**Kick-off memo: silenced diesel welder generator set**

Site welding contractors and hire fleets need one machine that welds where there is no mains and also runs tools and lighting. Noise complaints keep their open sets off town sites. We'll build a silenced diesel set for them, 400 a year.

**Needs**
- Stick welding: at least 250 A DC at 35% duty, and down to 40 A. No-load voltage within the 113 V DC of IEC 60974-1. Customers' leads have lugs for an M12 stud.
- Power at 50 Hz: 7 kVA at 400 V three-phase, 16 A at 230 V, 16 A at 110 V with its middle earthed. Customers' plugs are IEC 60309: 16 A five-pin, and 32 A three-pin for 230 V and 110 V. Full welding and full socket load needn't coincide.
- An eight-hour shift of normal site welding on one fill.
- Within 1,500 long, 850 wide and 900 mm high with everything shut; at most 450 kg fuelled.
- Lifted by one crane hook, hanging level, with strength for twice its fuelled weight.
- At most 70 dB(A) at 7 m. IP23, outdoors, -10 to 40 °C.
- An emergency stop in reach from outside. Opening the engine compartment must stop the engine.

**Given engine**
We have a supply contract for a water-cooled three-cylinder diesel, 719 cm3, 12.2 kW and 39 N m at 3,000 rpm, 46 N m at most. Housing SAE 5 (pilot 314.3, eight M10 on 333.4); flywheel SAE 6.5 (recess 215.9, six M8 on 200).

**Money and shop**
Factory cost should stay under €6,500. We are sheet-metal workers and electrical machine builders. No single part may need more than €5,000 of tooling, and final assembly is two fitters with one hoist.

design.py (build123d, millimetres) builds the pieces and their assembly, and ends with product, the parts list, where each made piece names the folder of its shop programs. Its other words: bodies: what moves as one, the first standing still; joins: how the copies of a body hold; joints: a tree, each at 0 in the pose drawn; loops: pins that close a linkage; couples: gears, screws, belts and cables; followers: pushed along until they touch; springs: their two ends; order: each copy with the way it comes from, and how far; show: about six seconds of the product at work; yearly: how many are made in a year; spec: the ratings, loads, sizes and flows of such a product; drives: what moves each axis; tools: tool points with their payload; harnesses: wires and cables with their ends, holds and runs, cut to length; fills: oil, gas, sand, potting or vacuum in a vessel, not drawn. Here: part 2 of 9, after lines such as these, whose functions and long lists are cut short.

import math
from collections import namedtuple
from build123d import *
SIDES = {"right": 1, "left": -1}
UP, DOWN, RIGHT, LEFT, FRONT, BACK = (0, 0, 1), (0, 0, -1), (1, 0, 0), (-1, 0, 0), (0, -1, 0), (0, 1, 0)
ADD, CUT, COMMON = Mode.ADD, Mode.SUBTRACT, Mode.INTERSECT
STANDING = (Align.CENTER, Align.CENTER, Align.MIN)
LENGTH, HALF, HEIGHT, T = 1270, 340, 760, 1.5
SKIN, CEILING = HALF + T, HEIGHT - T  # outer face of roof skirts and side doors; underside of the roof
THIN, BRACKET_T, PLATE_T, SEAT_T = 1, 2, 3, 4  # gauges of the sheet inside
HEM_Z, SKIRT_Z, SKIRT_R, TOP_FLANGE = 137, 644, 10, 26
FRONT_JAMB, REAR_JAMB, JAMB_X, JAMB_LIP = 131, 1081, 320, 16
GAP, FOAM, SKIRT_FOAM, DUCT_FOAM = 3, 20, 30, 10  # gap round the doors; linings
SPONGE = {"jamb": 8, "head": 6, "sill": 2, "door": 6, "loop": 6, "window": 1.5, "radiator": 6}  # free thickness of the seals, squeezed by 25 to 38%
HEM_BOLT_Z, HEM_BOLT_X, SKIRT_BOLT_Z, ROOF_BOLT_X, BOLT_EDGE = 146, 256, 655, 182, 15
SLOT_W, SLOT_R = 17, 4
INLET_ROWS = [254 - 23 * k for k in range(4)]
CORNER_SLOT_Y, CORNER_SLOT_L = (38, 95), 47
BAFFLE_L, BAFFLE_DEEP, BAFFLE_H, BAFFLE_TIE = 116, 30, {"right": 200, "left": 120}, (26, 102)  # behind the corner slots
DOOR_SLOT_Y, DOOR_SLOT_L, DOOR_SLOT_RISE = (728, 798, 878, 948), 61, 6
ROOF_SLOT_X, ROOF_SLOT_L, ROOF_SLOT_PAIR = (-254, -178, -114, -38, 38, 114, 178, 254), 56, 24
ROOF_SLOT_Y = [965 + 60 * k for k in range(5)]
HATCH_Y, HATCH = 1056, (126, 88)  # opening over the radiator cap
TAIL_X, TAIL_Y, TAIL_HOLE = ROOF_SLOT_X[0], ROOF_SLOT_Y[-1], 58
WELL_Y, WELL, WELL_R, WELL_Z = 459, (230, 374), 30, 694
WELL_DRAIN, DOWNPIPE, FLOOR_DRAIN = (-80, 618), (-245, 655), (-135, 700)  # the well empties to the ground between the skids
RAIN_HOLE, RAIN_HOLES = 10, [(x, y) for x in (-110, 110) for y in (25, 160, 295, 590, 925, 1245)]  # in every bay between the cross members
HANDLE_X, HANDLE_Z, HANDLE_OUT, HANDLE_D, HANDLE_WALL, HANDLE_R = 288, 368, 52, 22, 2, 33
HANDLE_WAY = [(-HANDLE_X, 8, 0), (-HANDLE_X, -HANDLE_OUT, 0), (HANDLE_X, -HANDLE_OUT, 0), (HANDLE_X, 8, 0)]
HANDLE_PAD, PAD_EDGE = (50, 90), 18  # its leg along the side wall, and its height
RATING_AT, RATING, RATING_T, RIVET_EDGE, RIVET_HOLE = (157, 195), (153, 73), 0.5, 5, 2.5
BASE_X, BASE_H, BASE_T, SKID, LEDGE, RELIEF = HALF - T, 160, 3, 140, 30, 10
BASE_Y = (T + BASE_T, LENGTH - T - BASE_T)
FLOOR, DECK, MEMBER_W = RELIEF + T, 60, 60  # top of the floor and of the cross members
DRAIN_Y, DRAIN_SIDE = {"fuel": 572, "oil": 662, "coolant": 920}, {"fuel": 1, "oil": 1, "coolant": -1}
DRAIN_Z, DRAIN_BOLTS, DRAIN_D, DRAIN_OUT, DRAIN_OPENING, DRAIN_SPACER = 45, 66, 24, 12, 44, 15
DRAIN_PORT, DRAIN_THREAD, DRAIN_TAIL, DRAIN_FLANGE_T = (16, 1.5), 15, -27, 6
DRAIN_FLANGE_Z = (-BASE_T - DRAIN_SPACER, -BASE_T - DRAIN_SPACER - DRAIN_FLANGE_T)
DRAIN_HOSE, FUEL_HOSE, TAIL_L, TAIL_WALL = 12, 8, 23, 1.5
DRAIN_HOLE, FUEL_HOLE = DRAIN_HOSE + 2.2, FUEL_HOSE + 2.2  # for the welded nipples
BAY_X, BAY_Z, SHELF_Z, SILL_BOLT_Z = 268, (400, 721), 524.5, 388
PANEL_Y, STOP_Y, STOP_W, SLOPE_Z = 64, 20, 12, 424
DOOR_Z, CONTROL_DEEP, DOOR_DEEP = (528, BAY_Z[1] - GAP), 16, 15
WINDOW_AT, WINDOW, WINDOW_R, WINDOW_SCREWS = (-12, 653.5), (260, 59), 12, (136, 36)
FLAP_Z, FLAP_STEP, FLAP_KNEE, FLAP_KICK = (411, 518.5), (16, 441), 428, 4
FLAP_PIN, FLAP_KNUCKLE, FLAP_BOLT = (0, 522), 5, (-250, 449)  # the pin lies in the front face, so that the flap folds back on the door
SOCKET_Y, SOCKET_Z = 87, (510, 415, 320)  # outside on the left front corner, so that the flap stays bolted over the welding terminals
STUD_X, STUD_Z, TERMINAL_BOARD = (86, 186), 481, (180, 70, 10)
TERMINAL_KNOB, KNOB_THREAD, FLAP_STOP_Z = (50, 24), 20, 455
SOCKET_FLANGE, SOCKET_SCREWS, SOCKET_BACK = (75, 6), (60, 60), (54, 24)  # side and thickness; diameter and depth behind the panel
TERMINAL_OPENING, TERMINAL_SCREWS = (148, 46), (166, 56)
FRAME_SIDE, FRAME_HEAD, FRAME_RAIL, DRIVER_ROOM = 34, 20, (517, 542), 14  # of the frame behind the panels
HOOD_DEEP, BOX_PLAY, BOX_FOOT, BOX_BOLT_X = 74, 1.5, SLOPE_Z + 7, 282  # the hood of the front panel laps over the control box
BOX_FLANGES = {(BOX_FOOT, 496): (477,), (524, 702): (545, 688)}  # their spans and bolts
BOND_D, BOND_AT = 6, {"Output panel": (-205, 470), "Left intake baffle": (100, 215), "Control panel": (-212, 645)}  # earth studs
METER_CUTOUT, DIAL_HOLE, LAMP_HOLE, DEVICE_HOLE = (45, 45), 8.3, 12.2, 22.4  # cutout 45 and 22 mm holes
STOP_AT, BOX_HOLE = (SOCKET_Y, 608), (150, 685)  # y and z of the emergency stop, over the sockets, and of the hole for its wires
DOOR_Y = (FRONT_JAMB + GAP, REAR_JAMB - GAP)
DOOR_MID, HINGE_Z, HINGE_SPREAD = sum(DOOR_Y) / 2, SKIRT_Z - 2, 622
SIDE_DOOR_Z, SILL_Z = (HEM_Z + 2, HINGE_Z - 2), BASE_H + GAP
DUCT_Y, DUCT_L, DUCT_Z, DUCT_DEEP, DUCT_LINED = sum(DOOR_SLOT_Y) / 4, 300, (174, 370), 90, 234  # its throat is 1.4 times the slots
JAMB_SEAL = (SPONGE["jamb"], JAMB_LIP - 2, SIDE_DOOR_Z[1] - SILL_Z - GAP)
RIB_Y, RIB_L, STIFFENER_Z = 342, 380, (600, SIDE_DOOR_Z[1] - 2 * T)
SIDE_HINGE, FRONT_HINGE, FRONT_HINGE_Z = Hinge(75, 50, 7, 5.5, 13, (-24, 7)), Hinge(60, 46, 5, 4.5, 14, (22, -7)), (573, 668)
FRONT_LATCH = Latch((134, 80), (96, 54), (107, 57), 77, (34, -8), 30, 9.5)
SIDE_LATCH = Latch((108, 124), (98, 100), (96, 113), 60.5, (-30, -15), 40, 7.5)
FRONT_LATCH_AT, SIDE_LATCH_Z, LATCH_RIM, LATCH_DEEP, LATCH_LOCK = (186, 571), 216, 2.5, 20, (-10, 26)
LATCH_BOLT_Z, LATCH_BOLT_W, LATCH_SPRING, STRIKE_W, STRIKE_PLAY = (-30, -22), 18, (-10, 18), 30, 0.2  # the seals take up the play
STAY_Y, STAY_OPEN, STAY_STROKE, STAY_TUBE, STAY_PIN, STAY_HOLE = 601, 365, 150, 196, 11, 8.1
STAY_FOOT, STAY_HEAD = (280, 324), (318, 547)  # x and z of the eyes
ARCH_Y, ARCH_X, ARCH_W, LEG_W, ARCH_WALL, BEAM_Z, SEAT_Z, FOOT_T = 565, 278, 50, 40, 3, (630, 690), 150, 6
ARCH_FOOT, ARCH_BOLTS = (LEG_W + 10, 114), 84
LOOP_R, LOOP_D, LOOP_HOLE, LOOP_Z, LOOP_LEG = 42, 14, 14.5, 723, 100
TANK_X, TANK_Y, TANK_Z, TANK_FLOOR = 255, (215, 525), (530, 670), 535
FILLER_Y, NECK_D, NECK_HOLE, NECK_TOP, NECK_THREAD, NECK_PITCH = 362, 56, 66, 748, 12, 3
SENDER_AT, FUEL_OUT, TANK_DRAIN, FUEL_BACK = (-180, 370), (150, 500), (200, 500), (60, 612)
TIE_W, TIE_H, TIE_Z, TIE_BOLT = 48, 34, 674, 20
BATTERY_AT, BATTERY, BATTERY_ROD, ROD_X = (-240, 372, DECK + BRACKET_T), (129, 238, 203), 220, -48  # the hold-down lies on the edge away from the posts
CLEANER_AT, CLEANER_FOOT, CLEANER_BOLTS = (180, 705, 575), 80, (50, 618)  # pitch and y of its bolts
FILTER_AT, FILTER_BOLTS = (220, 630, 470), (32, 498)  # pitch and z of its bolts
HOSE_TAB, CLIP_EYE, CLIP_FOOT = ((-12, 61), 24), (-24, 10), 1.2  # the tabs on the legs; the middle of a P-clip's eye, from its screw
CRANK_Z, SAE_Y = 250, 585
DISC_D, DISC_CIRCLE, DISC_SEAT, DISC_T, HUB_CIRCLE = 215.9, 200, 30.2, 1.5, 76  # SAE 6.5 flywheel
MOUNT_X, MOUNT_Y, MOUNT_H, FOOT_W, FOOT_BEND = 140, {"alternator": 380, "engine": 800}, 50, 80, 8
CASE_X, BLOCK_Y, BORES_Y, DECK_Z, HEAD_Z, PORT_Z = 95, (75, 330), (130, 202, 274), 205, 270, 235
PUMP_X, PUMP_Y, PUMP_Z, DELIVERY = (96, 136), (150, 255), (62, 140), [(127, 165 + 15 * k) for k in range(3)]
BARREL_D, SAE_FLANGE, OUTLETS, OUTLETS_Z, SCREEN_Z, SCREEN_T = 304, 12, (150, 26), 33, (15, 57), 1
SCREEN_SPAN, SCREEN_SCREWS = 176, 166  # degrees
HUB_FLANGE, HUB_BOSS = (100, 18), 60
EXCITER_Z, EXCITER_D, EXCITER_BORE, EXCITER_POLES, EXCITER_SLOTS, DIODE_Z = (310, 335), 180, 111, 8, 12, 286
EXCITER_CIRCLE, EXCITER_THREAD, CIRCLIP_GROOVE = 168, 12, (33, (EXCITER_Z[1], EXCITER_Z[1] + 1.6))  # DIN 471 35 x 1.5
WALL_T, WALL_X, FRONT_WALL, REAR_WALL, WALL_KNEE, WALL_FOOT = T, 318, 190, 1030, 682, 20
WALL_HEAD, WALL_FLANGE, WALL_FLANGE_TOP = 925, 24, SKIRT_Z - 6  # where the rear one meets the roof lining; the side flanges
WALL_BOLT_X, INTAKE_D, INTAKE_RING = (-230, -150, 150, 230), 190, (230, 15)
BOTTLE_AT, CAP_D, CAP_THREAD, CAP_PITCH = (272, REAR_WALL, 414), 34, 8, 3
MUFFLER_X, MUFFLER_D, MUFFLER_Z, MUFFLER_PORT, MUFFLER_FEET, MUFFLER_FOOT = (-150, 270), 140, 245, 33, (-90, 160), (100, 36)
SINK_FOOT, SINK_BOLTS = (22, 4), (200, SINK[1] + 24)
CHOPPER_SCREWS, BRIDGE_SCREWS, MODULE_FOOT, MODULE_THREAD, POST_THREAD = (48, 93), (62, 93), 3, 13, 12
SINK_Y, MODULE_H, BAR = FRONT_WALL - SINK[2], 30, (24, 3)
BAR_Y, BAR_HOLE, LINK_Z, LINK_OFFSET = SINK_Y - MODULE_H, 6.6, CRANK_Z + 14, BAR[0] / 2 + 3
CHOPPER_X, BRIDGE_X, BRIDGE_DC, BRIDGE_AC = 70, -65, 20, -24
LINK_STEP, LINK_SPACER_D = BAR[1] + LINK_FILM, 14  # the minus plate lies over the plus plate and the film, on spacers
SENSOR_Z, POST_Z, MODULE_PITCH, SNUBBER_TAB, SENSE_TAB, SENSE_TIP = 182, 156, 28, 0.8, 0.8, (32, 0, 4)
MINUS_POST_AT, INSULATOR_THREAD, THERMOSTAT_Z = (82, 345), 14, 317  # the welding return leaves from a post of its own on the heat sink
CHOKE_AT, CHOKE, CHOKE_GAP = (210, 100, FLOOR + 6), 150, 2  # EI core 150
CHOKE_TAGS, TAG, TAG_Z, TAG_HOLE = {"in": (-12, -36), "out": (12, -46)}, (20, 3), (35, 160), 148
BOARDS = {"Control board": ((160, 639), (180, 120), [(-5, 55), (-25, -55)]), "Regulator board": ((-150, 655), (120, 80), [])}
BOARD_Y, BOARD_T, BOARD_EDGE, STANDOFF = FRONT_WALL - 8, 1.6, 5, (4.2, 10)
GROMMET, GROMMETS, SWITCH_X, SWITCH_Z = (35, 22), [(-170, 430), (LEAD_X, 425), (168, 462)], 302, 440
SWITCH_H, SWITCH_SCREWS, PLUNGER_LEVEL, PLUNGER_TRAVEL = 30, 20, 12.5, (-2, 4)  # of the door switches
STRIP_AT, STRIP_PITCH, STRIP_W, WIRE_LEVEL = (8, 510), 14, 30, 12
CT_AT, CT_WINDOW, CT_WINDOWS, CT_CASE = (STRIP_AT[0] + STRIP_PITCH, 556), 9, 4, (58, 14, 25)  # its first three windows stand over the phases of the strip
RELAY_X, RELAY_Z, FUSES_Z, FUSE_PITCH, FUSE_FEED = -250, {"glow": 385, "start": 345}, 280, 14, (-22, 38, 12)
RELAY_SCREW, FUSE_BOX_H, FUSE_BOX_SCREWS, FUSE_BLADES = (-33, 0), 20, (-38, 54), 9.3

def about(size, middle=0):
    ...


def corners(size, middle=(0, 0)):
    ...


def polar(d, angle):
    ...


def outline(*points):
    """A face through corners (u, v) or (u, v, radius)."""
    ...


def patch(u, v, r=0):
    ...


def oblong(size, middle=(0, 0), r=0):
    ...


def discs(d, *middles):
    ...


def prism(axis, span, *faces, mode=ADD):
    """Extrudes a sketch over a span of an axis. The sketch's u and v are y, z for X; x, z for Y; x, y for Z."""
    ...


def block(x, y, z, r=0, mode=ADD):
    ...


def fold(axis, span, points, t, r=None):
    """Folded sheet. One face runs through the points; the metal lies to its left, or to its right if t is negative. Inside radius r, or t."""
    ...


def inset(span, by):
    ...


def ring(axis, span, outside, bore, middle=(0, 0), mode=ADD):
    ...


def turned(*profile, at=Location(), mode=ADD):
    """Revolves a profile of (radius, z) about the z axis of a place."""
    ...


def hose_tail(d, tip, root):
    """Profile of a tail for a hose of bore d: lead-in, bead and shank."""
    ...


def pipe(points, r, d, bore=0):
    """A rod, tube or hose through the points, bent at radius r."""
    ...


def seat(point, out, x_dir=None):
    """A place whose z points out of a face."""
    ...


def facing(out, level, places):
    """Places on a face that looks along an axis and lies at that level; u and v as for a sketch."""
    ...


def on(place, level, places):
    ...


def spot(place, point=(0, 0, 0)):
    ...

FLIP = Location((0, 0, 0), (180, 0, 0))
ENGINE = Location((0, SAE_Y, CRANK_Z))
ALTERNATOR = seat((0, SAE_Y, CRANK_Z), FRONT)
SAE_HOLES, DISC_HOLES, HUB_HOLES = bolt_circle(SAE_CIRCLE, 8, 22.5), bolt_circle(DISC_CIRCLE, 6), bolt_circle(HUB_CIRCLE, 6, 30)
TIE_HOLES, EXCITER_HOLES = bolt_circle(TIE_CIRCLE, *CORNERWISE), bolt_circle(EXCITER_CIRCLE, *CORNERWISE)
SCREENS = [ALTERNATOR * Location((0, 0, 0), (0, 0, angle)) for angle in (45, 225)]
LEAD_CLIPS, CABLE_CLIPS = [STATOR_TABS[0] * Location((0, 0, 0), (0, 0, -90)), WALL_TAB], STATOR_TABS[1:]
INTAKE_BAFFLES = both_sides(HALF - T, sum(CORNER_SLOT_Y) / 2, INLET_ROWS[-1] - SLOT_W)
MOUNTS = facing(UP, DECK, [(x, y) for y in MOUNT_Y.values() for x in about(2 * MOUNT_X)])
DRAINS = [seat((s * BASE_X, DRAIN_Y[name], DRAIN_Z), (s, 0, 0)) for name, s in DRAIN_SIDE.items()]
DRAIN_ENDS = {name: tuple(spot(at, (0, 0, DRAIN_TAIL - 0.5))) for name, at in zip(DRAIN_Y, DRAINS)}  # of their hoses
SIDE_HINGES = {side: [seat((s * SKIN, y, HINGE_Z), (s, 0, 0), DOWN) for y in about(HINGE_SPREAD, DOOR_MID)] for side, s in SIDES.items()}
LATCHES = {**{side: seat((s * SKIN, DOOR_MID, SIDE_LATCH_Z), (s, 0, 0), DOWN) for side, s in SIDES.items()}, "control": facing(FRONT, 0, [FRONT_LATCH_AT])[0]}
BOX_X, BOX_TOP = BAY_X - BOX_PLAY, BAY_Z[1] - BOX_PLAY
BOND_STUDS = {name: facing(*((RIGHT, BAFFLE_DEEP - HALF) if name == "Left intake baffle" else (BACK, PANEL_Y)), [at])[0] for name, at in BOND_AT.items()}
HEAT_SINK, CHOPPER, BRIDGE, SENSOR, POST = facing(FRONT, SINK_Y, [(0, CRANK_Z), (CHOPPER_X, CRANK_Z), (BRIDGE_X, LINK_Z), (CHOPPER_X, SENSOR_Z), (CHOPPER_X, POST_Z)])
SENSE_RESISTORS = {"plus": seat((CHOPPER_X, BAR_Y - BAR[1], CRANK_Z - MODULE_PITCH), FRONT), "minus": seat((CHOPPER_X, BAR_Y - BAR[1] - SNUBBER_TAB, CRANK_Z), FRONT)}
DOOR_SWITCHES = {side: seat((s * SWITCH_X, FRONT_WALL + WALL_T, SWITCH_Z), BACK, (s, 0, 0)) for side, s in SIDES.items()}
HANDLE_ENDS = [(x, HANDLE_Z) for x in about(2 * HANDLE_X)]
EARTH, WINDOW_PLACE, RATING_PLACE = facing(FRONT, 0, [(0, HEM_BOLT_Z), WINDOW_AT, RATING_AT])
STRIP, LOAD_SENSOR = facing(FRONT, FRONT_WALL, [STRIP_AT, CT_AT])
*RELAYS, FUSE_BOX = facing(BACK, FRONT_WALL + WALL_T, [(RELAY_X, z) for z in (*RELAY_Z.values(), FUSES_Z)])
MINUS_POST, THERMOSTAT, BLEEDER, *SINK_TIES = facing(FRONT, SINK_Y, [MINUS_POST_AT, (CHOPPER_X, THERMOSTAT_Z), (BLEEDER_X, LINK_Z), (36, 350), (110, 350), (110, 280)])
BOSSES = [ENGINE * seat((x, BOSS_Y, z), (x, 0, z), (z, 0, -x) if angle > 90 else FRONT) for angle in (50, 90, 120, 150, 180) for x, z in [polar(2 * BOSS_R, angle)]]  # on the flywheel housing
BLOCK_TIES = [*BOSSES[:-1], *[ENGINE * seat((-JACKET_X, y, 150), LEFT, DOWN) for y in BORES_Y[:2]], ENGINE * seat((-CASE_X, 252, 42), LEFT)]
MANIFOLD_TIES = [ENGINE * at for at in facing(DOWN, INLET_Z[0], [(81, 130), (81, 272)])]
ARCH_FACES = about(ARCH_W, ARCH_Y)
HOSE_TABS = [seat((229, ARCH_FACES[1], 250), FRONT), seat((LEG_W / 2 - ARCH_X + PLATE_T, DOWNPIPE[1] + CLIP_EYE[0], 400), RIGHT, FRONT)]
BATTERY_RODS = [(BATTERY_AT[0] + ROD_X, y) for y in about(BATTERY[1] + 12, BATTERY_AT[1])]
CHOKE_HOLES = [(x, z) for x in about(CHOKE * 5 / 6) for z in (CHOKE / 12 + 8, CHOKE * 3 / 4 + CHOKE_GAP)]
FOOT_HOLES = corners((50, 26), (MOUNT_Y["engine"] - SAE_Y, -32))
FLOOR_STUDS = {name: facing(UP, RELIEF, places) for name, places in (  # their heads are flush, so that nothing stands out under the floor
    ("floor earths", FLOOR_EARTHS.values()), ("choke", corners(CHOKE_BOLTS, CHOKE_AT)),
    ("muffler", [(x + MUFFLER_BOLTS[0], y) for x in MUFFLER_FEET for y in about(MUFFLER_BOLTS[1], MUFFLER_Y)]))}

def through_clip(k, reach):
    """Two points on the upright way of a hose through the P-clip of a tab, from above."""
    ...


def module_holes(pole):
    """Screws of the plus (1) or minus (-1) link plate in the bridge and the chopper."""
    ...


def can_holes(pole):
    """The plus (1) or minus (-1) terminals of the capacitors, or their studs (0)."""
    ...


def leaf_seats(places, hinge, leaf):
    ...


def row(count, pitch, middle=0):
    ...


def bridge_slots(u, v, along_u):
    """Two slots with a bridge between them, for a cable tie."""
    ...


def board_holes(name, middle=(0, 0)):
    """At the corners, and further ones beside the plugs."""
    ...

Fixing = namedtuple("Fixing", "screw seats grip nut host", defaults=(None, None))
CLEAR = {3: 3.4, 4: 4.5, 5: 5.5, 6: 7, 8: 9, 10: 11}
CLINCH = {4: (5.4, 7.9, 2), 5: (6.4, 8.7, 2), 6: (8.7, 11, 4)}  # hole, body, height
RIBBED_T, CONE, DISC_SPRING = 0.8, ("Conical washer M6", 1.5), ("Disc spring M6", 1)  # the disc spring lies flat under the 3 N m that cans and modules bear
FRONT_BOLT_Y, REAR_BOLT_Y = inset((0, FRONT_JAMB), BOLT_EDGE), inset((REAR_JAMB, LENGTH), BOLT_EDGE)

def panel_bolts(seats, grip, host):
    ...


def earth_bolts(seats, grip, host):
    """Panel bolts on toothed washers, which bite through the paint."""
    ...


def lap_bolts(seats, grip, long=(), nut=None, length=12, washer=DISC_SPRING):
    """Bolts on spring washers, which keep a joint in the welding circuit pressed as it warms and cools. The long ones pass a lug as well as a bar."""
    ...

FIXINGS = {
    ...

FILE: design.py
    "air cleaner": Fixing("Flange bolt M6x16", facing(UP, BEAM_Z[0] + 5, [(x, CLEANER_BOLTS[1]) for x in about(CLEANER_BOLTS[0], CLEANER_AT[0])]), 8, "Clinch nut M6", "Cleaner bracket-1"),
    "fuel filter": Fixing("Flange bolt M6x16", facing(BACK, ARCH_FACES[1] + 8, [(x, FILTER_BOLTS[1]) for x in about(FILTER_BOLTS[0], FILTER_AT[0])]), 8, "Clinch nut M6", "Filter bracket-1"),
    "battery rods": Fixing("Battery rod", facing(UP, DECK + BATTERY_ROD, BATTERY_RODS), BATTERY_ROD, "Clinch nut M6", "Battery tray-1"),
    "hose tabs": panel_bolts([at * Location((0, 0, CLIP_FOOT)) for at in HOSE_TABS], CLIP_FOOT + PLATE_T, ["Hose tab-1", "Hose tab-2"]),
    "lead clips": panel_bolts([at * Location((0, 0, CLIP_FOOT)) for at in LEAD_CLIPS], CLIP_FOOT + PLATE_T, ["Stator tab-1", "Wall tab-1"]),
    "cable clips": panel_bolts([at * Location((0, 0, CLIP_FOOT)) for at in CABLE_CLIPS], CLIP_FOOT + PLATE_T, ["Stator tab-2", "Stator tab-3"]),
    "mount studs": Fixing(None, MOUNTS, BASE_T, "Weld nut M10", ["Mount member-1"] * 2 + ["Mount member-2"] * 2),
    "mounts": Fixing("Flange bolt M10x16", [at * Location((0, 0, MOUNT_H + FOOT_T)) for at in MOUNTS], FOOT_T),
    "engine feet": Fixing("Flange bolt M10x20", [ENGINE * at for s in SIDES.values() for at in facing((s, 0, 0), s * (CASE_X + FOOT_T), FOOT_HOLES)], FOOT_T),
    "hub": Fixing("Flange bolt M10x20", [at * FLIP for at in on(ALTERNATOR, -DISC_SEAT, HUB_HOLES)], 2 * DISC_T),
    "flywheel": Fixing("Cap screw M8x16", on(ALTERNATOR, 2 * DISC_T + RIBBED_T - DISC_SEAT, DISC_HOLES), 2 * DISC_T + RIBBED_T),
    "adaptor": Fixing("Flange bolt M10x30", on(ALTERNATOR, SAE_FLANGE, SAE_HOLES), SAE_FLANGE),
    "screens": Fixing("Pan screw M5x10", [at * seat((*polar(BARREL_D + 2 * SCREEN_T, a), sum(SCREEN_Z) / 2), polar(2, a), UP) for at in SCREENS for a in about(SCREEN_SCREWS)], SCREEN_T),
    "exciter": Fixing("Cap screw M5x35", [at * FLIP for at in on(ALTERNATOR, EXCITER_Z[0], EXCITER_HOLES)], EXCITER_Z[1] - EXCITER_Z[0]),
    "heat sink": panel_bolts(facing(FRONT, FRONT_WALL - SINK_FOOT[1], corners(SINK_BOLTS, (0, CRANK_Z))), SINK_FOOT[1] + WALL_T, "Front bulkhead-1"),
    "modules": Fixing("Cap screw M6x12", on(CHOPPER, MODULE_FOOT, corners(CHOPPER_SCREWS)) + on(BRIDGE, MODULE_FOOT, corners(BRIDGE_SCREWS)), MODULE_FOOT),
    "sensor": Fixing("Pan screw M4x12", on(SENSOR, 4, [(x, 0) for x in about(62)]), 4),
    "bleeder": Fixing("Pan screw M4x12", on(BLEEDER, 3.5, [(-18.5, -17.5), (18.5, 17.5)]), 3.5),
    "link bars": lap_bolts([seat((x, BAR_Y - BAR[1] - tabs, z), FRONT) for (x, z), tabs in zip(module_holes(1) + module_holes(-1), (0, SNUBBER_TAB, 0, SNUBBER_TAB + SENSE_TAB))], BAR[1], [3]),
    "plus terminals": lap_bolts(facing(FRONT, BAR_Y - BAR[1], can_holes(1)), BAR[1]),
    "minus terminals": lap_bolts(facing(FRONT, BAR_Y - LINK_STEP - BAR[1], can_holes(-1)), LINK_STEP + BAR[1], length=16),
    "minus post": lap_bolts(facing(FRONT, BAR_Y - BAR[1], [MINUS_POST_AT]), BAR[1], [0]),
    "bridge": lap_bolts(on(BRIDGE, MODULE_H, [(BRIDGE_AC, y) for y in row(3, MODULE_PITCH)]), 0),
    "output bar": lap_bolts([SENSE_RESISTORS["plus"] * Location((0, 0, SENSE_TAB)), seat((CHOPPER_X, BAR_Y - BAR[1], POST_Z), FRONT)], BAR[1] + SENSE_TAB, [1]),
    "choke core": Fixing("Hex bolt M6x65", [Location(CHOKE_AT) * at for at in facing(FRONT, -CHOKE / 6 - 2, CHOKE_HOLES)], CHOKE / 3 + 4, "Nut M6"),
    "boards": Fixing("Pan screw M3x6", facing(FRONT, BOARD_Y - BOARD_T, [p for name, (at, *_) in BOARDS.items() for p in board_holes(name, at)]), BOARD_T),
    "door switches": Fixing("Pan screw M4x35", [s for at in DOOR_SWITCHES.values() for s in on(at, SWITCH_H, [(0, y) for y in about(SWITCH_SCREWS)])], SWITCH_H + WALL_T, "Clinch nut M4", "Front bulkhead-1"),
    "strip": Fixing("Pan screw M4x12", on(STRIP, 6, [(x, 0) for x in about(4 * STRIP_PITCH + 12)]) + on(LOAD_SENSOR, 6, [(x, 0) for x in about(CT_CASE[0] + 12)]), 6 + WALL_T, "Clinch nut M4", "Front bulkhead-1"),
    "relays": Fixing("Pan screw M5x10", [s for at in RELAYS for s in on(at, 2, [RELAY_SCREW])] + on(FUSE_BOX, 2, [(FUSE_FEED[0], y) for y in FUSE_BOX_SCREWS]), 2 + WALL_T, "Clinch nut M5", "Front bulkhead-1"),
    "fuse feed": Fixing("Pan screw M5x10", [FUSE_BOX * Location(FUSE_FEED)], 0),
    "front earths": earth_bolts(facing(FRONT, FRONT_WALL, [(-50, 410), (-235, 195), (-170, 110), (-205, 562), (-222, 650)]), WALL_T, "Front bulkhead-1"),  # star point, outlets, base, and two for the panels
    "rear earths": earth_bolts(facing(BACK, FRONT_WALL + WALL_T, [(80, 394), (-195, 230)]), WALL_T, "Front bulkhead-1"),  # stator, 12 V return
    "engine earth": Fixing("Flange bolt M10x16", BOSSES[-1:], 0),
    **{name: Fixing("Flange bolt M6x12", [at * Location((0, 0, 3)) for at in places], 3) for name, places in (("block ties", BLOCK_TIES), ("manifold ties", MANIFOLD_TIES), ("sink ties", SINK_TIES))},
    "actuator bracket": Fixing("Flange bolt M6x16", [ENGINE * at for at in facing(BACK, PUMP_Y[1] + SEAT_T, [(sum(PUMP_X) / 2, z) for z in (90, 120)])], SEAT_T),
    "choke tags": lap_bolts([Location(CHOKE_AT) * seat((*at, TAG_HOLE), FRONT) for at in CHOKE_TAGS.values()], TAG[1], [0, 1], "Nut M6", washer=CONE),
}
for n, (side, s) in enumerate(SIDES.items(), 1):
    FIXINGS |= {
        f"{side} hem": panel_bolts(facing((s, 0, 0), s * HALF, [(FRONT_BOLT_Y[1], HEM_BOLT_Z), (REAR_BOLT_Y[0], HEM_BOLT_Z)]), T + BASE_T, f"{side.title()} rail-1"),
        f"{side} roof leaves": Fixing("Flange bolt M5x10", leaf_seats(SIDE_HINGES[side], SIDE_HINGE, -1), 2 * T + BRACKET_T, "Clinch nut M5", f"{side.title()} roof stiffener-1"),
        f"{side} door leaves": Fixing("Flange bolt M5x10", leaf_seats(SIDE_HINGES[side], SIDE_HINGE, 1), 2 * T + BRACKET_T, "Clinch nut M5", f"Door stiffener-{n}"),
        f"{side} latch": Fixing("Latch screw M4x8", on(LATCHES[side], LATCH_RIM, corners(SIDE_LATCH.screws)), LATCH_RIM + T, "Clinch nut M4", f"{side.title()} door-1"),
        f"{side} arch foot": Fixing("Flange bolt M10x20", facing(UP, SEAT_Z + FOOT_T, [(s * ARCH_X, y) for y in about(ARCH_BOLTS, ARCH_Y)]), FOOT_T + SEAT_T, "Weld nut M10", f"Arch seat-{n}"),
        f"{side} tank": panel_bolts(facing(UP, TANK_Z[0] + T, [(s * ARCH_X, y) for y in inset(TANK_Y, 35)]), T + BRACKET_T, f"Tank rail-{n}"),
        f"{side} tank rail": panel_bolts(facing(FRONT, FRONT_WALL, [(s * ARCH_X, TANK_Z[0] - TIE_BOLT)]), WALL_T + BRACKET_T, f"Tank rail-{n}"),
        f"{side} radiator stay": panel_bolts(facing(BACK, REAR_WALL + WALL_T, [(s * ARCH_X, TIE_Z - TIE_BOLT)]), WALL_T + BRACKET_T, f"Radiator stay-{n}"),
    }
for n, (name, at) in enumerate(zip(DRAIN_Y, DRAINS), 1):
    FIXINGS[f"{name} drain"] = Fixing("Flange bolt M6x25", on(at, 0, [(x, 0) for x in about(DRAIN_BOLTS)]), BASE_T + DRAIN_SPACER)
TAPPED = {  # thread, and its depth from under the screw's head
    "adaptor": (10, 34), "engine feet": (10, 26), "engine earth": (10, 18), "block ties": (6, 15), "manifold ties": (6, 15), "actuator bracket": (6, 19),
    "flywheel": (8, 22), "exhaust flange": (8, 24), "fuse feed": (5, 11), "hub": (10, 2 * DISC_T + HUB_FLANGE[1]), "screens": (5, 9), "exciter": (5, EXCITER_Z[1] - EXCITER_Z[0] + EXCITER_THREAD),
}
STANDOFFS = [at * Location((0, 0, -BOARD_T - STANDOFF[1])) for at in FIXINGS["boards"].seats]


def drill(d, *fixings, datum=Location(), depth=None):
    """The holes of these screwed joints, in a piece whose origin stands at datum."""
    for name in fixings:
        with Locations(*[datum.inverse() * at * FLIP for at in FIXINGS[name].seats]):
            Cylinder(d / 2, depth or FIXINGS[name].grip, align=STANDING, mode=CUT)


def stud_holes(d, *names, datum=Location()):
    """The holes for these studs of the floor."""
    with Locations(*[datum.inverse() * at for name in names for at in FLOOR_STUDS[name]]):
        Cylinder(d / 2, T + PLATE_T, align=STANDING, mode=CUT)


def tap(*fixings, datum):
    for name in fixings:
        drill(TAPPED[name][0], name, datum=datum, depth=TAPPED[name][1])


# Hoses: outside, bore, bend radius, way, and the copies that their ends are clipped to
Hose = namedtuple("Hose", "d bore r way ends")
HOSES = {
    "Top hose": Hose(34, 26, 35, [(0, 902, 553), (0, 902, 609), (0, 1026, 609)], ("Cylinder head-1", "Radiator-1")),
    "Bottom hose": Hose(34, 26, 40, [(62, 936, 400), (150, 936, 400), (150, 936, 231), (150, 1026, 231)], ("Engine block-1", "Radiator-1")),
    "Air hose": Hose(46, 38, 38, [(145, 763, 575), (145, 805, 575), (97, 870, 575), (97, 870, 512)], ("Air cleaner-1", "Inlet manifold-1")),
    "Breather hose": Hose(14, 8, 30, [(6, 761, 578), (90, 761, 578), (90, 761, 512)], ("Rocker cover-1", "Inlet manifold-1")),
    "Overflow hose": Hose(14, 8, 25, [(22, 1061, 688), (200, 1061, 688), (BOTTLE_AT[0], 1066, 616), (BOTTLE_AT[0], 992, 616), (BOTTLE_AT[0], 992, BOTTLE_AT[2] + 157)], ("Radiator-1", "Overflow bottle-1")),
    "Suction hose": Hose(14, 8, 33, [(*FUEL_OUT, 531), (*FUEL_OUT, 470), (135, 630, 470), (192, 630, 470)], ("Fuel nipple-1", "Fuel filter-1")),
    "Feed hose": Hose(14, 8, 45, [(220, 658, 470), (220, 770, 470), (220, 770, 290), (128, 770, 290)], ("Fuel filter-1", "Injection pump-1")),
    "Return hose": Hose(14, 8, 45, [(60, 705, 553), (60, 655, 553), (60, 595, FUEL_BACK[1]), (60, 529, FUEL_BACK[1])], ("Injection pump-1", "Fuel nipple-2")),
    "Tank drain hose": Hose(19, 12, 60, [(*TANK_DRAIN, 531), (*TANK_DRAIN, 440), *through_clip(0, 90), (205, DRAIN_Y["fuel"], DRAIN_Z), DRAIN_ENDS["fuel"]], ("Drain nipple-1", "Drain boss-1")),
    "Oil drain hose": Hose(19, 12, 60, [(90, 700, 115), (150, 700, 115), (230, DRAIN_Y["oil"], DRAIN_Z), DRAIN_ENDS["oil"]], ("Oil pan-1", "Drain boss-2")),
    "Coolant drain hose": Hose(19, 12, 38, [(-160, 1073, 201), (-160, 1073, 110), (-160, 975, 110), (-200, DRAIN_Y["coolant"], DRAIN_Z), DRAIN_ENDS["coolant"]], ("Radiator-1", "Drain boss-3")),
    "Well drain hose": Hose(19, 12, 60, [(*WELL_DRAIN, 690), (*WELL_DRAIN, 620), (*DOWNPIPE, 480), (*DOWNPIPE, 200), (*FLOOR_DRAIN, 80), (*FLOOR_DRAIN, 16)], ("Drain nipple-2", "Drain nipple-3")),
}
OVERFLOW_HOLE, COOLANT_HOLE = HOSES["Overflow hose"].way[-2][::2], HOSES["Coolant drain hose"].way[1][::2]  # in the rear bulkhead
MOULDED = ("Top hose", "Bottom hose", "Air hose", "Breather hose", "Overflow hose", "Coolant drain hose")  # cured to their shape on a mandrel: straight hose would kink in these bends


# Base: MIG welded, then powder coated

def side_rail(side):
    s = SIDES[side]
    with BuildPart() as rail:
        fold("Y", BASE_Y, [(s * (BASE_X - SKID), 0), (s * BASE_X, 0), (s * BASE_X, BASE_H), (s * (BASE_X - LEDGE), BASE_H)], s * BASE_T)
        block((s * (BASE_X - LEDGE), s * (SKIN + LATCH_BOLT_Z[1] + STRIKE_PLAY)), about(STRIKE_W, DOOR_MID), (BASE_H - BASE_T, BASE_H), mode=CUT)  # strike of the latch
        drill(CLINCH[6][0], f"{side} hem")
        prism("X", about(2 * BASE_X), *discs(DRAIN_OPENING, *[(y, DRAIN_Z) for name, y in DRAIN_Y.items() if DRAIN_SIDE[name] == s]), mode=CUT)
        drill(CLEAR[6], *[f"{name} drain" for name in DRAIN_Y])
    return rail.part


def make_right_rail():
    return side_rail("right")


def make_left_rail():
    return side_rail("left")


def make_end_plate():
    with BuildPart() as plate:
        block(about(2 * (BASE_X - T)), (T, BASE_Y[0]), (0, BASE_H - 8))
        fold("X", about(2 * (BASE_X - LEDGE)), [(T, RELIEF), (T, BASE_H), (T + LEDGE, BASE_H)], -BASE_T)
        block(about(2 * (BASE_X - SKID)), (T, BASE_Y[0]), (0, RELIEF), mode=CUT)
        prism("Y", (T, BASE_Y[0]), *discs(CLINCH[6][0], *[(k * HEM_BOLT_X, HEM_BOLT_Z) for k in (-1, 0, 1)]), mode=CUT)
    return plate.part


def make_floor():
    with BuildPart() as floor:
        block(about(2 * (BASE_X - BASE_T)), BASE_Y, (RELIEF, FLOOR))
        prism("Z", (RELIEF, FLOOR), *discs(DRAIN_HOLE, FLOOR_DRAIN), *discs(RAIN_HOLE, *RAIN_HOLES), mode=CUT)  # rain leaves between the skids
        stud_holes(BOND_D, *FLOOR_STUDS)
    return floor.part


def cross_member(t, hole, xs):
    with BuildPart() as member:
        fold("X", about(2 * (BASE_X - BASE_T)), [(-MEMBER_W / 2, FLOOR - DECK), (-MEMBER_W / 2, 0), (MEMBER_W / 2, 0), (MEMBER_W / 2, FLOOR - DECK)], -t)
        with Locations(*[(x, 0) for x in xs]):
            Hole(hole / 2)
    return member.part


def make_mount_member():
    return cross_member(BASE_T, CLEAR[10], about(2 * MOUNT_X))


def make_bulkhead_member():
    return cross_member(BRACKET_T, CLINCH[6][0], WALL_BOLT_X)


def make_rail_gusset():  # carries a bulkhead on into the rail, so that hot air can't pass round it
    inner, outer, top, snipe = BASE_X - LEDGE, BASE_X - BASE_T, BASE_H - BASE_T, 5
    with BuildPart() as gusset:
        prism("Y", about(BRACKET_T), outline((inner, DECK), (outer, DECK), (outer, top - snipe), (outer - snipe, top), (inner, top)))
    return gusset.part


def make_arch_seat():
    y, deep = ARCH_FOOT[1] / 2 + SEAT_T, 70
    with BuildPart() as bracket:
        fold("X", (-ARCH_FOOT[0] / 2 - 1, BASE_X - BASE_T - ARCH_X), [(-y, -deep), (-y, 0), (y, 0), (y, -deep)], -SEAT_T)
        drill(CLEAR[10], "right arch foot", datum=Location((ARCH_X, ARCH_Y, SEAT_Z)))
    return bracket.part


def make_battery_tray():
    t, rim, end_tabs, tongue = BRACKET_T, 16, (-20, 40), (24, 17)
    x, y = BATTERY[0] / 2 + 2 * t, BATTERY[1] / 2 + 2 * t
    with BuildPart() as tray:
        fold("Y", about(BATTERY[1] - 3 * t), [(-x, rim), (-x, -t), (x, -t), (x, rim)], t)
        fold("X", end_tabs, [(-y, rim), (-y, -t), (y, -t), (y, rim)], t)
        block(about(tongue[0], ROD_X), about(BATTERY[1] + 2 * tongue[1]), (-t, 0), 4)  # for the rods
        drill(CLINCH[6][0], "battery rods", datum=Location(BATTERY_AT))
    return tray.part


DRAIN_BOSS = {"port": [(DRAIN_D / 2 - 1, DRAIN_OUT), (DRAIN_D / 2, DRAIN_OUT - 1)],
              "tail": [*hose_tail(DRAIN_HOSE, DRAIN_TAIL - TAIL_L, DRAIN_TAIL), (DRAIN_D / 2 - 0.5, DRAIN_TAIL), (DRAIN_D / 2, DRAIN_TAIL + 0.5)]}


def make_drain_boss():
    (d, pitch), bore, floor = DRAIN_PORT, DRAIN_HOSE / 2 - TAIL_WALL, DRAIN_OUT - DRAIN_THREAD
    port = [(d / 2, DRAIN_OUT), (d / 2, floor), ((d - pitch) / 2, floor), ((d - pitch) / 2, floor - 3 * pitch), (bore, floor - 3 * pitch - 1)]
    with BuildPart() as boss:
        turned((bore, DRAIN_TAIL - TAIL_L), *DRAIN_BOSS["tail"], *DRAIN_BOSS["port"][::-1], *port)
    return boss.part


def make_drain_flange():
    size, corner = (DRAIN_BOLTS + 20, 36), 12
    with BuildPart() as flange:
        prism("Z", DRAIN_FLANGE_Z, oblong(size, r=corner))
        Hole(DRAIN_D / 2 + 0.1)
        with GridLocations(DRAIN_BOLTS, 0, 2, 1):
            Hole(3)
    return flange.part


def nipple_profile(d):
    return [*hose_tail(d, TAIL_L, 3), (d / 2 + 2.7, 3), (d / 2 + 3, 2.7), (d / 2 + 3, 0), (d / 2 + 1, 0), (d / 2 + 1, -T)]


def nipple(d):
    with BuildPart() as tail:
        turned((d / 2 - TAIL_WALL, TAIL_L), *nipple_profile(d), (d / 2 - TAIL_WALL, -T))
    return tail.part


def make_fuel_nipple():
    return nipple(FUEL_HOSE)


def make_drain_nipple():
    return nipple(DRAIN_HOSE)


# Canopy

def end_panel(face, jamb):
    """An end wall that wraps round both corners to the door jambs, with a flange under the roof."""
    s = 1 if jamb > face else -1
    half = [(JAMB_X, jamb + s * JAMB_LIP), (JAMB_X, jamb - s * T), (HALF - T, jamb - s * T), (HALF - T, face + s * T)]
    with BuildPart() as panel:
        fold("Z", (HEM_Z, CEILING - 2 * T), half + [(-x, y) for x, y in half[::-1]], s * T)
        fold("X", about(2 * HALF - 4 * T), [(face, SKIRT_Z), (face, CEILING), (face + s * TOP_FLANGE, CEILING)], -s * T)
        block(about(2 * HALF), (jamb - 4 * s, jamb + s * JAMB_LIP), (HEM_Z, SILL_Z - 1), mode=CUT)  # the jambs end over the base
    return panel.part

def make_front_panel():
    """Also the cover of the power bay: unbolted, it slides forward off the control box from under the roof, and two plugs part it from the set."""
    with BuildPart() as panel:
        add(end_panel(0, FRONT_JAMB))
        prism("Y", (0, T), patch(about(2 * BAY_X), BAY_Z), *discs(CLEAR[8], (0, HEM_BOLT_Z)), mode=CUT)
        prism("X", about(2 * HALF), *[oblong((CORNER_SLOT_L, SLOT_W), (y, z), SLOT_R) for y in CORNER_SLOT_Y for z in INLET_ROWS], mode=CUT)
        prism("X", (-HALF, T - HALF), *discs(DEVICE_HOLE, STOP_AT), *discs(SOCKET_BACK[0] + 2, *[(SOCKET_Y, z) for z in SOCKET_Z]), mode=CUT)
        drill(CLEAR[6], "front hem", "right hem", "left hem", "sill")
        prism("Y", (0, T), *discs(HANDLE_D + 0.2, *HANDLE_ENDS), mode=CUT)
        drill(CLINCH[6][0], "roof front")
        drill(CLINCH[4][0], "control frame leaves", "sockets")
        drill(RIVET_HOLE, "rating plate")
    return panel.part


def make_rear_panel():
    with BuildPart() as panel:
        add(end_panel(LENGTH, REAR_JAMB))
        drill(CLEAR[6], "rear hem", "right hem", "left hem")
        drill(CLINCH[6][0], "roof rear")
    return panel.part


def make_rear_lining():  # ends short of muffler and tailpipe
    across, up = (TAIL_X + 100, HALF - 15), (MUFFLER_Z + MUFFLER_D, CEILING - FOAM)
    with BuildPart() as lining:
        block(across, (-FOAM, 0), up)
    return lining.part


FRONT_LINING = (about(FOAM), about(2 * HEM_BOLT_X), (235, 370))


def make_front_lining():  # faces the alternator's intake
    with BuildPart() as lining:
        block(*FRONT_LINING)
    return lining.part


def make_jamb_seal():
    with BuildPart() as seal:
        block((0, JAMB_SEAL[0]), about(JAMB_SEAL[1]), (0, JAMB_SEAL[2]))
    return seal.part


def intake_baffle(side):
    """Turns the air upward behind the corner slots."""
    with BuildPart() as baffle:
        fold("Y", about(BAFFLE_L), [(0, 0), (-BAFFLE_DEEP, 0), (-BAFFLE_DEEP, BAFFLE_H[side])], -T)
    return baffle.part


def make_right_intake_baffle():  # so high and long that neither rain nor a rod through a slot meets the capacitors' plates
    high, past, stay = BAFFLE_H["right"], 60, 20
    with BuildPart() as baffle:
        add(intake_baffle("right"))
        block((-BAFFLE_DEEP, T - BAFFLE_DEEP), (0, BAFFLE_L / 2 + past), (4 * T, high))
        fold("Y", (BAFFLE_L / 2 - stay, BAFFLE_L / 2), [(-BAFFLE_DEEP, high - stay), (-BAFFLE_DEEP, high + 8 * T), (0, high + 8 * T)], -T)  # stays its head against the panel
    return baffle.part


def make_left_intake_baffle():
    stud = spot(INTAKE_BAFFLES[1].inverse() * BOND_STUDS["Left intake baffle"])
    with BuildPart() as baffle:
        add(intake_baffle("left"))
        prism("X", (-BAFFLE_DEEP, T - BAFFLE_DEEP), *bridge_slots(*BAFFLE_TIE, False), *discs(BOND_D, stud[1:]), mode=CUT)  # for the loom of the sockets and their earth
    return baffle.part


def make_roof():
    hatch = [(x, y) for x in ROOF_SLOT_X[3:5] for y in ROOF_SLOT_Y[1:3]]
    pairs = [(x, y) for x in ROOF_SLOT_X for y in ROOF_SLOT_Y if (x, y) not in [*hatch, (TAIL_X, TAIL_Y)]]
    with BuildPart() as roof:
        fold("Y", (0, LENGTH), [(-SKIN, SKIRT_Z), (-SKIN, HEIGHT), (SKIN, HEIGHT), (SKIN, SKIRT_Z)], -T)
        prism("X", about(2 * SKIN), outline((0, SKIRT_Z, SKIRT_R), (LENGTH, SKIRT_Z, SKIRT_R), (LENGTH, HEIGHT), (0, HEIGHT)), mode=COMMON)
        prism("Z", (CEILING, HEIGHT), oblong(WELL, (0, WELL_Y), WELL_R), oblong(HATCH, (0, HATCH_Y), SLOT_R), *discs(TAIL_HOLE, (TAIL_X, TAIL_Y)), mode=CUT)
        prism("Z", (CEILING, HEIGHT), *[oblong((ROOF_SLOT_L, SLOT_W), (x, v), SLOT_R) for x, y in pairs for v in about(ROOF_SLOT_PAIR, y)], mode=CUT)
        drill(CLEAR[6], "roof front", "roof rear")
        drill(CLEAR[5], "right roof leaves", "left roof leaves")
    return roof.part


def roof_stiffener(side):  # spot welded behind the hinges
    s, ledge, high = SIDES[side], 26, 36
    with BuildPart() as angle:
        fold("Y", inset(DOOR_Y, JAMB_LIP), [(s * (HALF - ledge), SKIRT_Z), (s * HALF, SKIRT_Z), (s * HALF, SKIRT_Z + high)], s * BRACKET_T)
        drill(CLINCH[5][0], f"{side} roof leaves")
    return angle.part


def make_right_roof_stiffener():
    return roof_stiffener("right")


def make_left_roof_stiffener():
    return roof_stiffener("left")


def make_roof_lining():
    with BuildPart() as lining:
        block(about(2 * (HALF - BRACKET_T - SKIRT_FOAM)), (TOP_FLANGE + 4, WALL_HEAD + 10), (-FOAM, 0))
        prism("Z", (-FOAM, 0), oblong((WELL[0] + 14, WELL[1] + 14), (0, WELL_Y), WELL_R), mode=CUT)
    return lining.part


SKIRT_LINING = (about(SKIRT_FOAM), (DOOR_Y[0] + JAMB_LIP, REAR_WALL + WALL_FLANGE), (SKIRT_Z + 19, CEILING))
HEAD_SEAL = (about(9), inset(DOOR_Y, JAMB_LIP), (SKIRT_Z - SPONGE["head"], SKIRT_Z))


def make_skirt_lining():  # also shuts the way past the heads of the bulkheads
    with BuildPart() as lining:
        block(*SKIRT_LINING)
    return lining.part


def make_head_seal():  # keeps rain out of the hinge gap of a side door
    with BuildPart() as seal:
        block(*HEAD_SEAL)
    return seal.part


def make_well_wall():
    x, y = WELL[0] / 2, WELL[1] / 2
    with BuildPart() as wall:
        fold("Z", (T, CEILING - WELL_Z), [(-x, 0), (-x, y), (x, y), (x, 0)], T, WELL_R)
    return wall.part


def make_well_floor():
    with BuildPart() as floor:
        prism("Z", (0, T), oblong((WELL[0] + 10, WELL[1] + 10), r=WELL_R + 5))
        prism("Z", (0, T), oblong((2 * LOOP_R + LOOP_D + 6, LOOP_D + 6), (0, ARCH_Y - WELL_Y), 8), *discs(NECK_HOLE, (0, FILLER_Y - WELL_Y)),
              *discs(DRAIN_HOLE, (WELL_DRAIN[0], WELL_DRAIN[1] - WELL_Y)), mode=CUT)
    return floor.part


def make_loop_seal():
    with BuildPart() as seal:
        prism("Z", (0, SPONGE["loop"]), oblong((2 * LOOP_R + 40, 38), r=6) - oblong((2 * LOOP_R + LOOP_D + 2, LOOP_D + 2), r=6))
    return seal.part


def make_handle():
    with BuildPart() as handle:
        pipe(HANDLE_WAY, HANDLE_R, HANDLE_D, HANDLE_D - 2 * HANDLE_WALL)
    return handle.part


def make_handle_pad():  # leads the handle's load into the corner of the panel
    (leg, high), corner = HANDLE_PAD, HALF - T - HANDLE_X
    with BuildPart() as pad:
        fold("Z", about(high), [(-PAD_EDGE, 0), (corner, 0), (corner, leg)], PLATE_T)
        prism("Y", (0, PLATE_T), *discs(HANDLE_D + 0.2), mode=CUT)
    return pad.part


def make_rating_plate():
    with BuildPart() as plate:
        prism("Z", (0, RATING_T), oblong(RATING, r=3))
        drill(RIVET_HOLE, "rating plate", datum=RATING_PLACE)
    return plate.part


# Side doors

def latch_cutout(latch, place):
    with BuildSketch(Plane(place)) as sketch:  # longer at the heel, so that the latch swings in
        add(oblong((latch.cup[0] + 4, latch.cup[1] + 1), (-1, 0), 10))
    extrude(sketch.sketch, amount=-T, mode=CUT)


def side_door(side):
    s, top = SIDES[side], SIDE_DOOR_Z[1]
    skin, edge = s * SKIN, s * (SKIN - DOOR_DEEP)
    with BuildPart() as door:
        fold("Z", (SIDE_DOOR_Z[0], top - 2 * T), [(edge, DOOR_Y[0]), (skin, DOOR_Y[0]), (skin, DOOR_Y[1]), (edge, DOOR_Y[1])], s * T)
        fold("Y", inset(DOOR_Y, 2 * T), [(skin, SILL_Z), (skin, top), (edge, top)], s * T)
        for y in DOOR_Y:  # below the sill only the skin laps over the base
            block((edge, skin), about(8, y), (SIDE_DOOR_Z[0], SILL_Z), mode=CUT)
        prism("X", (s * HALF, skin), *[oblong((DOOR_SLOT_L, SLOT_W), (y, z + DOOR_SLOT_RISE), SLOT_R) for y in DOOR_SLOT_Y for z in INLET_ROWS], mode=CUT)
        latch_cutout(SIDE_LATCH, LATCHES[side])
        drill(CLINCH[4][0], f"{side} latch")
        drill(CLEAR[5], f"{side} door leaves")
    return door.part


def make_right_door():
    return side_door("right")


def make_left_door():
    return side_door("left")


def make_door_duct():  # open at the top
    with BuildPart() as duct:
        fold("Z", (2 * THIN, DUCT_Z[1] - DUCT_Z[0]), [(0, -DUCT_L / 2), (-DUCT_DEEP, -DUCT_L / 2), (-DUCT_DEEP, DUCT_L / 2), (0, DUCT_L / 2)], -THIN)
        fold("Y", about(DUCT_L - 4 * THIN), [(0, 0), (-DUCT_DEEP, 0), (-DUCT_DEEP, 20)], -THIN)
    return duct.part


DUCT_LINING = (about(DUCT_FOAM, THIN + DUCT_FOAM / 2 - DUCT_DEEP), about(DUCT_L - 4 * THIN), (DUCT_LINED, DUCT_Z[1]))


def make_duct_lining():  # begins above the rain that the slots let in
    with BuildPart() as lining:
        block(*DUCT_LINING)
    return lining.part


def make_door_rib():
    with BuildPart() as rib:
        fold("Y", about(RIB_L), [(-FOAM, 0), (0, 0), (0, 20)], T)
    return rib.part


def make_door_stiffener():  # spot welded behind the hinges
    low, high = STIFFENER_Z
    with BuildPart() as angle:
        fold("Y", about(DOOR_Y[1] - DOOR_Y[0] - 2 * JAMB_LIP), [(-FOAM, low), (0, low), (0, high)], BRACKET_T)
        drill(CLINCH[5][0], "right door leaves", datum=Location((HALF, DOOR_MID, 0)))
    return angle.part


def make_stay_bracket():
    high, arm, foot = 100, 34, 40
    with BuildPart() as bracket:
        fold("Z", about(high), [(-arm, 0), (0, 0), (0, -foot)], -PLATE_T)
        prism("Y", (-PLATE_T, 0), *discs(STAY_HOLE, (STAY_HEAD[0] - HALF, 0)), mode=CUT)
    return bracket.part


PIN_SEAT = about(6.6, STAY_PIN)
PIN_PROFILE = [(2.5, PIN_SEAT[1] + 3), (3, PIN_SEAT[1] + 2.5), (3, PIN_SEAT[0], 0.2), (6, PIN_SEAT[0]), (9, 3), (9, 0), (4, 0), (4, -3)]
PIN_GROOVE = (5, (PIN_SEAT[1], PIN_SEAT[1] + 0.8))  # for a DIN 6799 5 clip


def make_stay_pin():  # welded in
    with BuildPart() as pin:
        turned((0, PIN_PROFILE[0][1]), *PIN_PROFILE, (0, PIN_PROFILE[-1][1]))
        ring("Z", PIN_GROOVE[1], STAY_HOLE, PIN_GROOVE[0], mode=CUT)
    return pin.part


SHOULDER = (6, 8, 5, 9.5)  # ISO 7379: diameter and length of the shoulder, and of the thread
BOSS_TOP, BOSS_HOLE = STAY_PIN - SHOULDER[1] / 2, 12.2
BOSS_PROFILE = [(6, BOSS_TOP), (9, 3), (9, 0), (6, 0), (6, -ARCH_WALL)]


def make_stay_boss():  # welded into a leg of the arch
    with BuildPart() as boss:
        turned((SHOULDER[2] / 2, BOSS_TOP), *BOSS_PROFILE, (SHOULDER[2] / 2, -ARCH_WALL))
    return boss.part


def make_door_lining():
    latch_y = about(140, DOOR_MID)
    for_latch, for_duct = patch(latch_y, (SILL_Z, SIDE_LATCH_Z + 64)), patch((latch_y[1], DUCT_Y + DUCT_L / 2 + 2), (SILL_Z, DUCT_Z[1] + 40))
    for_stay, for_switch = patch((STAY_Y - 56, STAY_Y + 26), (450, HINGE_Z)), oblong((44, 44), (FRONT_WALL + WALL_T + SWITCH_H / 2, SWITCH_Z), 4)
    with BuildPart() as lining:
        prism("X", about(FOAM), patch(inset(DOOR_Y, JAMB_LIP), (SILL_Z + 26, STIFFENER_Z[0])))
        prism("X", about(FOAM), for_latch, for_duct, for_stay, for_switch, mode=CUT)
    return lining.part


HEAT_FOIL, HEAT_FOIL_AT = (230, 120, 0.5), (945, 502)


def make_heat_foil():  # turns the heat of the exhaust bellows back from the left door's lining
    with BuildPart() as foil:
        Box(*HEAT_FOIL, align=STANDING)
    return foil.part


SILL_SEAL = ((-SPONGE["sill"], 0), about(DOOR_Y[1] - DOOR_Y[0] - 12), (0, 8))


def make_sill_seal():
    with BuildPart() as seal:
        block(*SILL_SEAL)
    return seal.part


# Control end

def make_control_hood():
    with BuildPart() as hood:
        fold("Y", (T, HOOD_DEEP), [(-BAY_X, BAY_Z[0]), (-BAY_X, BAY_Z[1]), (BAY_X, BAY_Z[1]), (BAY_X, BAY_Z[0])], T)
    return hood.part


def make_control_box():  # bolted to the bulkhead, it carries the control panel and the welding terminals
    with BuildPart() as box:
        fold("Y", (PANEL_Y + T + BRACKET_T, FRONT_WALL - 4 * T), [(-BOX_X, BOX_FOOT), (-BOX_X, BOX_TOP), (BOX_X, BOX_TOP), (BOX_X, BOX_FOOT)], -T)
        for s in SIDES.values():
            for span in BOX_FLANGES:
                fold("Z", span, [(s * BOX_X, FRONT_WALL - WALL_FLANGE), (s * BOX_X, FRONT_WALL - T), (s * (BOX_BOLT_X + 10), FRONT_WALL - T)], s * T)
        prism("X", (-BOX_X, T - BOX_X), *discs(GROMMET[0], BOX_HOLE), mode=CUT)
        drill(CLEAR[6], "control box")
    return box.part


def hood_frame(foot, side, head, t, play=0):
    """A flat frame round the sides and the top of the control bay."""
    x, z = BAY_X - play, BAY_Z[1] - play
    half = [(BAY_X - side, BAY_Z[1] - head, 3), (BAY_X - side, foot), (x, foot), (x, z, 2)]
    with BuildPart() as frame:
        prism("Y", (0, t), outline(*half, *[(-p[0], *p[1:]) for p in half[::-1]]))
    return frame.part


def make_door_stop():
    return hood_frame(DOOR_Z[0] - 1, STOP_W, STOP_W, T)


def make_door_seal():
    return hood_frame(DOOR_Z[0] - 1, STOP_W, STOP_W, -SPONGE["door"], 1)


def make_panel_frame():
    with BuildPart() as frame:
        add(hood_frame(BOX_FOOT, FRAME_SIDE, FRAME_HEAD, BRACKET_T, BOX_PLAY))
        block(about(2 * BOX_X), (0, BRACKET_T), FRAME_RAIL)  # shuts the slit under the control panel
        prism("Y", (0, BRACKET_T), *[patch((0, x + DRIVER_ROOM / 2), about(DRIVER_ROOM, z), 3) for x, _, z in map(spot, FIXINGS["boards"].seats) if x > BAY_X - FRAME_SIDE], mode=CUT)  # a driver reaches every screw of the boards
        drill(CLINCH[5][0], "output panel", "control panel", datum=Location((0, PANEL_Y + T, 0)))
    return frame.part


def make_output_panel():
    """Sill, sloping apron, the wall that carries the welding terminals, and the shelf over them."""
    with BuildPart() as panel:
        fold("X", about(2 * (BAY_X - BOX_PLAY)), [(T, SILL_BOLT_Z - 12), (T, BAY_Z[0]), (PANEL_Y, SLOPE_Z), (PANEL_Y, SHELF_Z), (3 * T, SHELF_Z)], -T)
        prism("Y", (PANEL_Y, PANEL_Y + T), oblong(TERMINAL_OPENING, (sum(STUD_X) / 2, STUD_Z), 10), mode=CUT)
        prism("Y", (PANEL_Y, PANEL_Y + T), *discs(BOND_D, BOND_AT["Output panel"]), mode=CUT)
        drill(CLINCH[6][0], "sill")
        drill(CLEAR[5], "output panel")
        drill(CLINCH[4][0], "terminal board")
        drill(CLEAR[4], "flap hinge")
    return panel.part


def flap_rest(s, z):
    """An angle on the output panel, which an end of the shut flap lies on."""
    high, tip, flank = 20, -FLAP_BOLT[0] - 12, BAY_X - 2
    fold("Z", about(high, z), [(s * tip, T), (s * flank, T), (s * flank, PANEL_Y)], s * BRACKET_T)


def make_flap_tab():
    with BuildPart() as tab:
        flap_rest(SIDES["left"], FLAP_BOLT[1])
        drill(CLINCH[6][0], "flap")
    return tab.part


def make_flap_stop():  # keeps the flap from being pushed in over the welding terminals
    with BuildPart() as stop:
        flap_rest(SIDES["right"], FLAP_STOP_Z)
    return stop.part


def make_terminal_flap():
    with BuildPart() as flap:
        fold("X", about(2 * (BAY_X - 2)), [(-FLAP_KICK, FLAP_Z[0]), (0, FLAP_KNEE), (0, FLAP_Z[1])], -T)
        prism("Y", (-10, 10), outline((-BAY_X, FLAP_Z[0] - 1), (FLAP_STEP[0], FLAP_Z[0] - 1, 8), FLAP_STEP, (BAY_X, FLAP_STEP[1]), (BAY_X, FLAP_Z[1]), (-BAY_X, FLAP_Z[1])), mode=COMMON)  # notch for the welding leads
        drill(CLEAR[6], "flap")
    return flap.part


def make_control_door():
    x = BAY_X - GAP
    with BuildPart() as door:
        fold("Z", inset(DOOR_Z, 2 * T), [(-x, CONTROL_DEEP), (-x, 0), (x, 0), (x, CONTROL_DEEP)], T)
        fold("X", about(2 * x - 4 * T), [(CONTROL_DEEP, DOOR_Z[0]), (0, DOOR_Z[0]), (0, DOOR_Z[1]), (CONTROL_DEEP, DOOR_Z[1])], -T)
        prism("Y", (0, T), oblong(WINDOW, WINDOW_AT, WINDOW_R), mode=CUT)
        latch_cutout(FRONT_LATCH, LATCHES["control"])
        drill(CLEAR[4], "window")
        drill(CLEAR[3], "control latch")
        drill(CLINCH[4][0], "control door leaves")
    return door.part
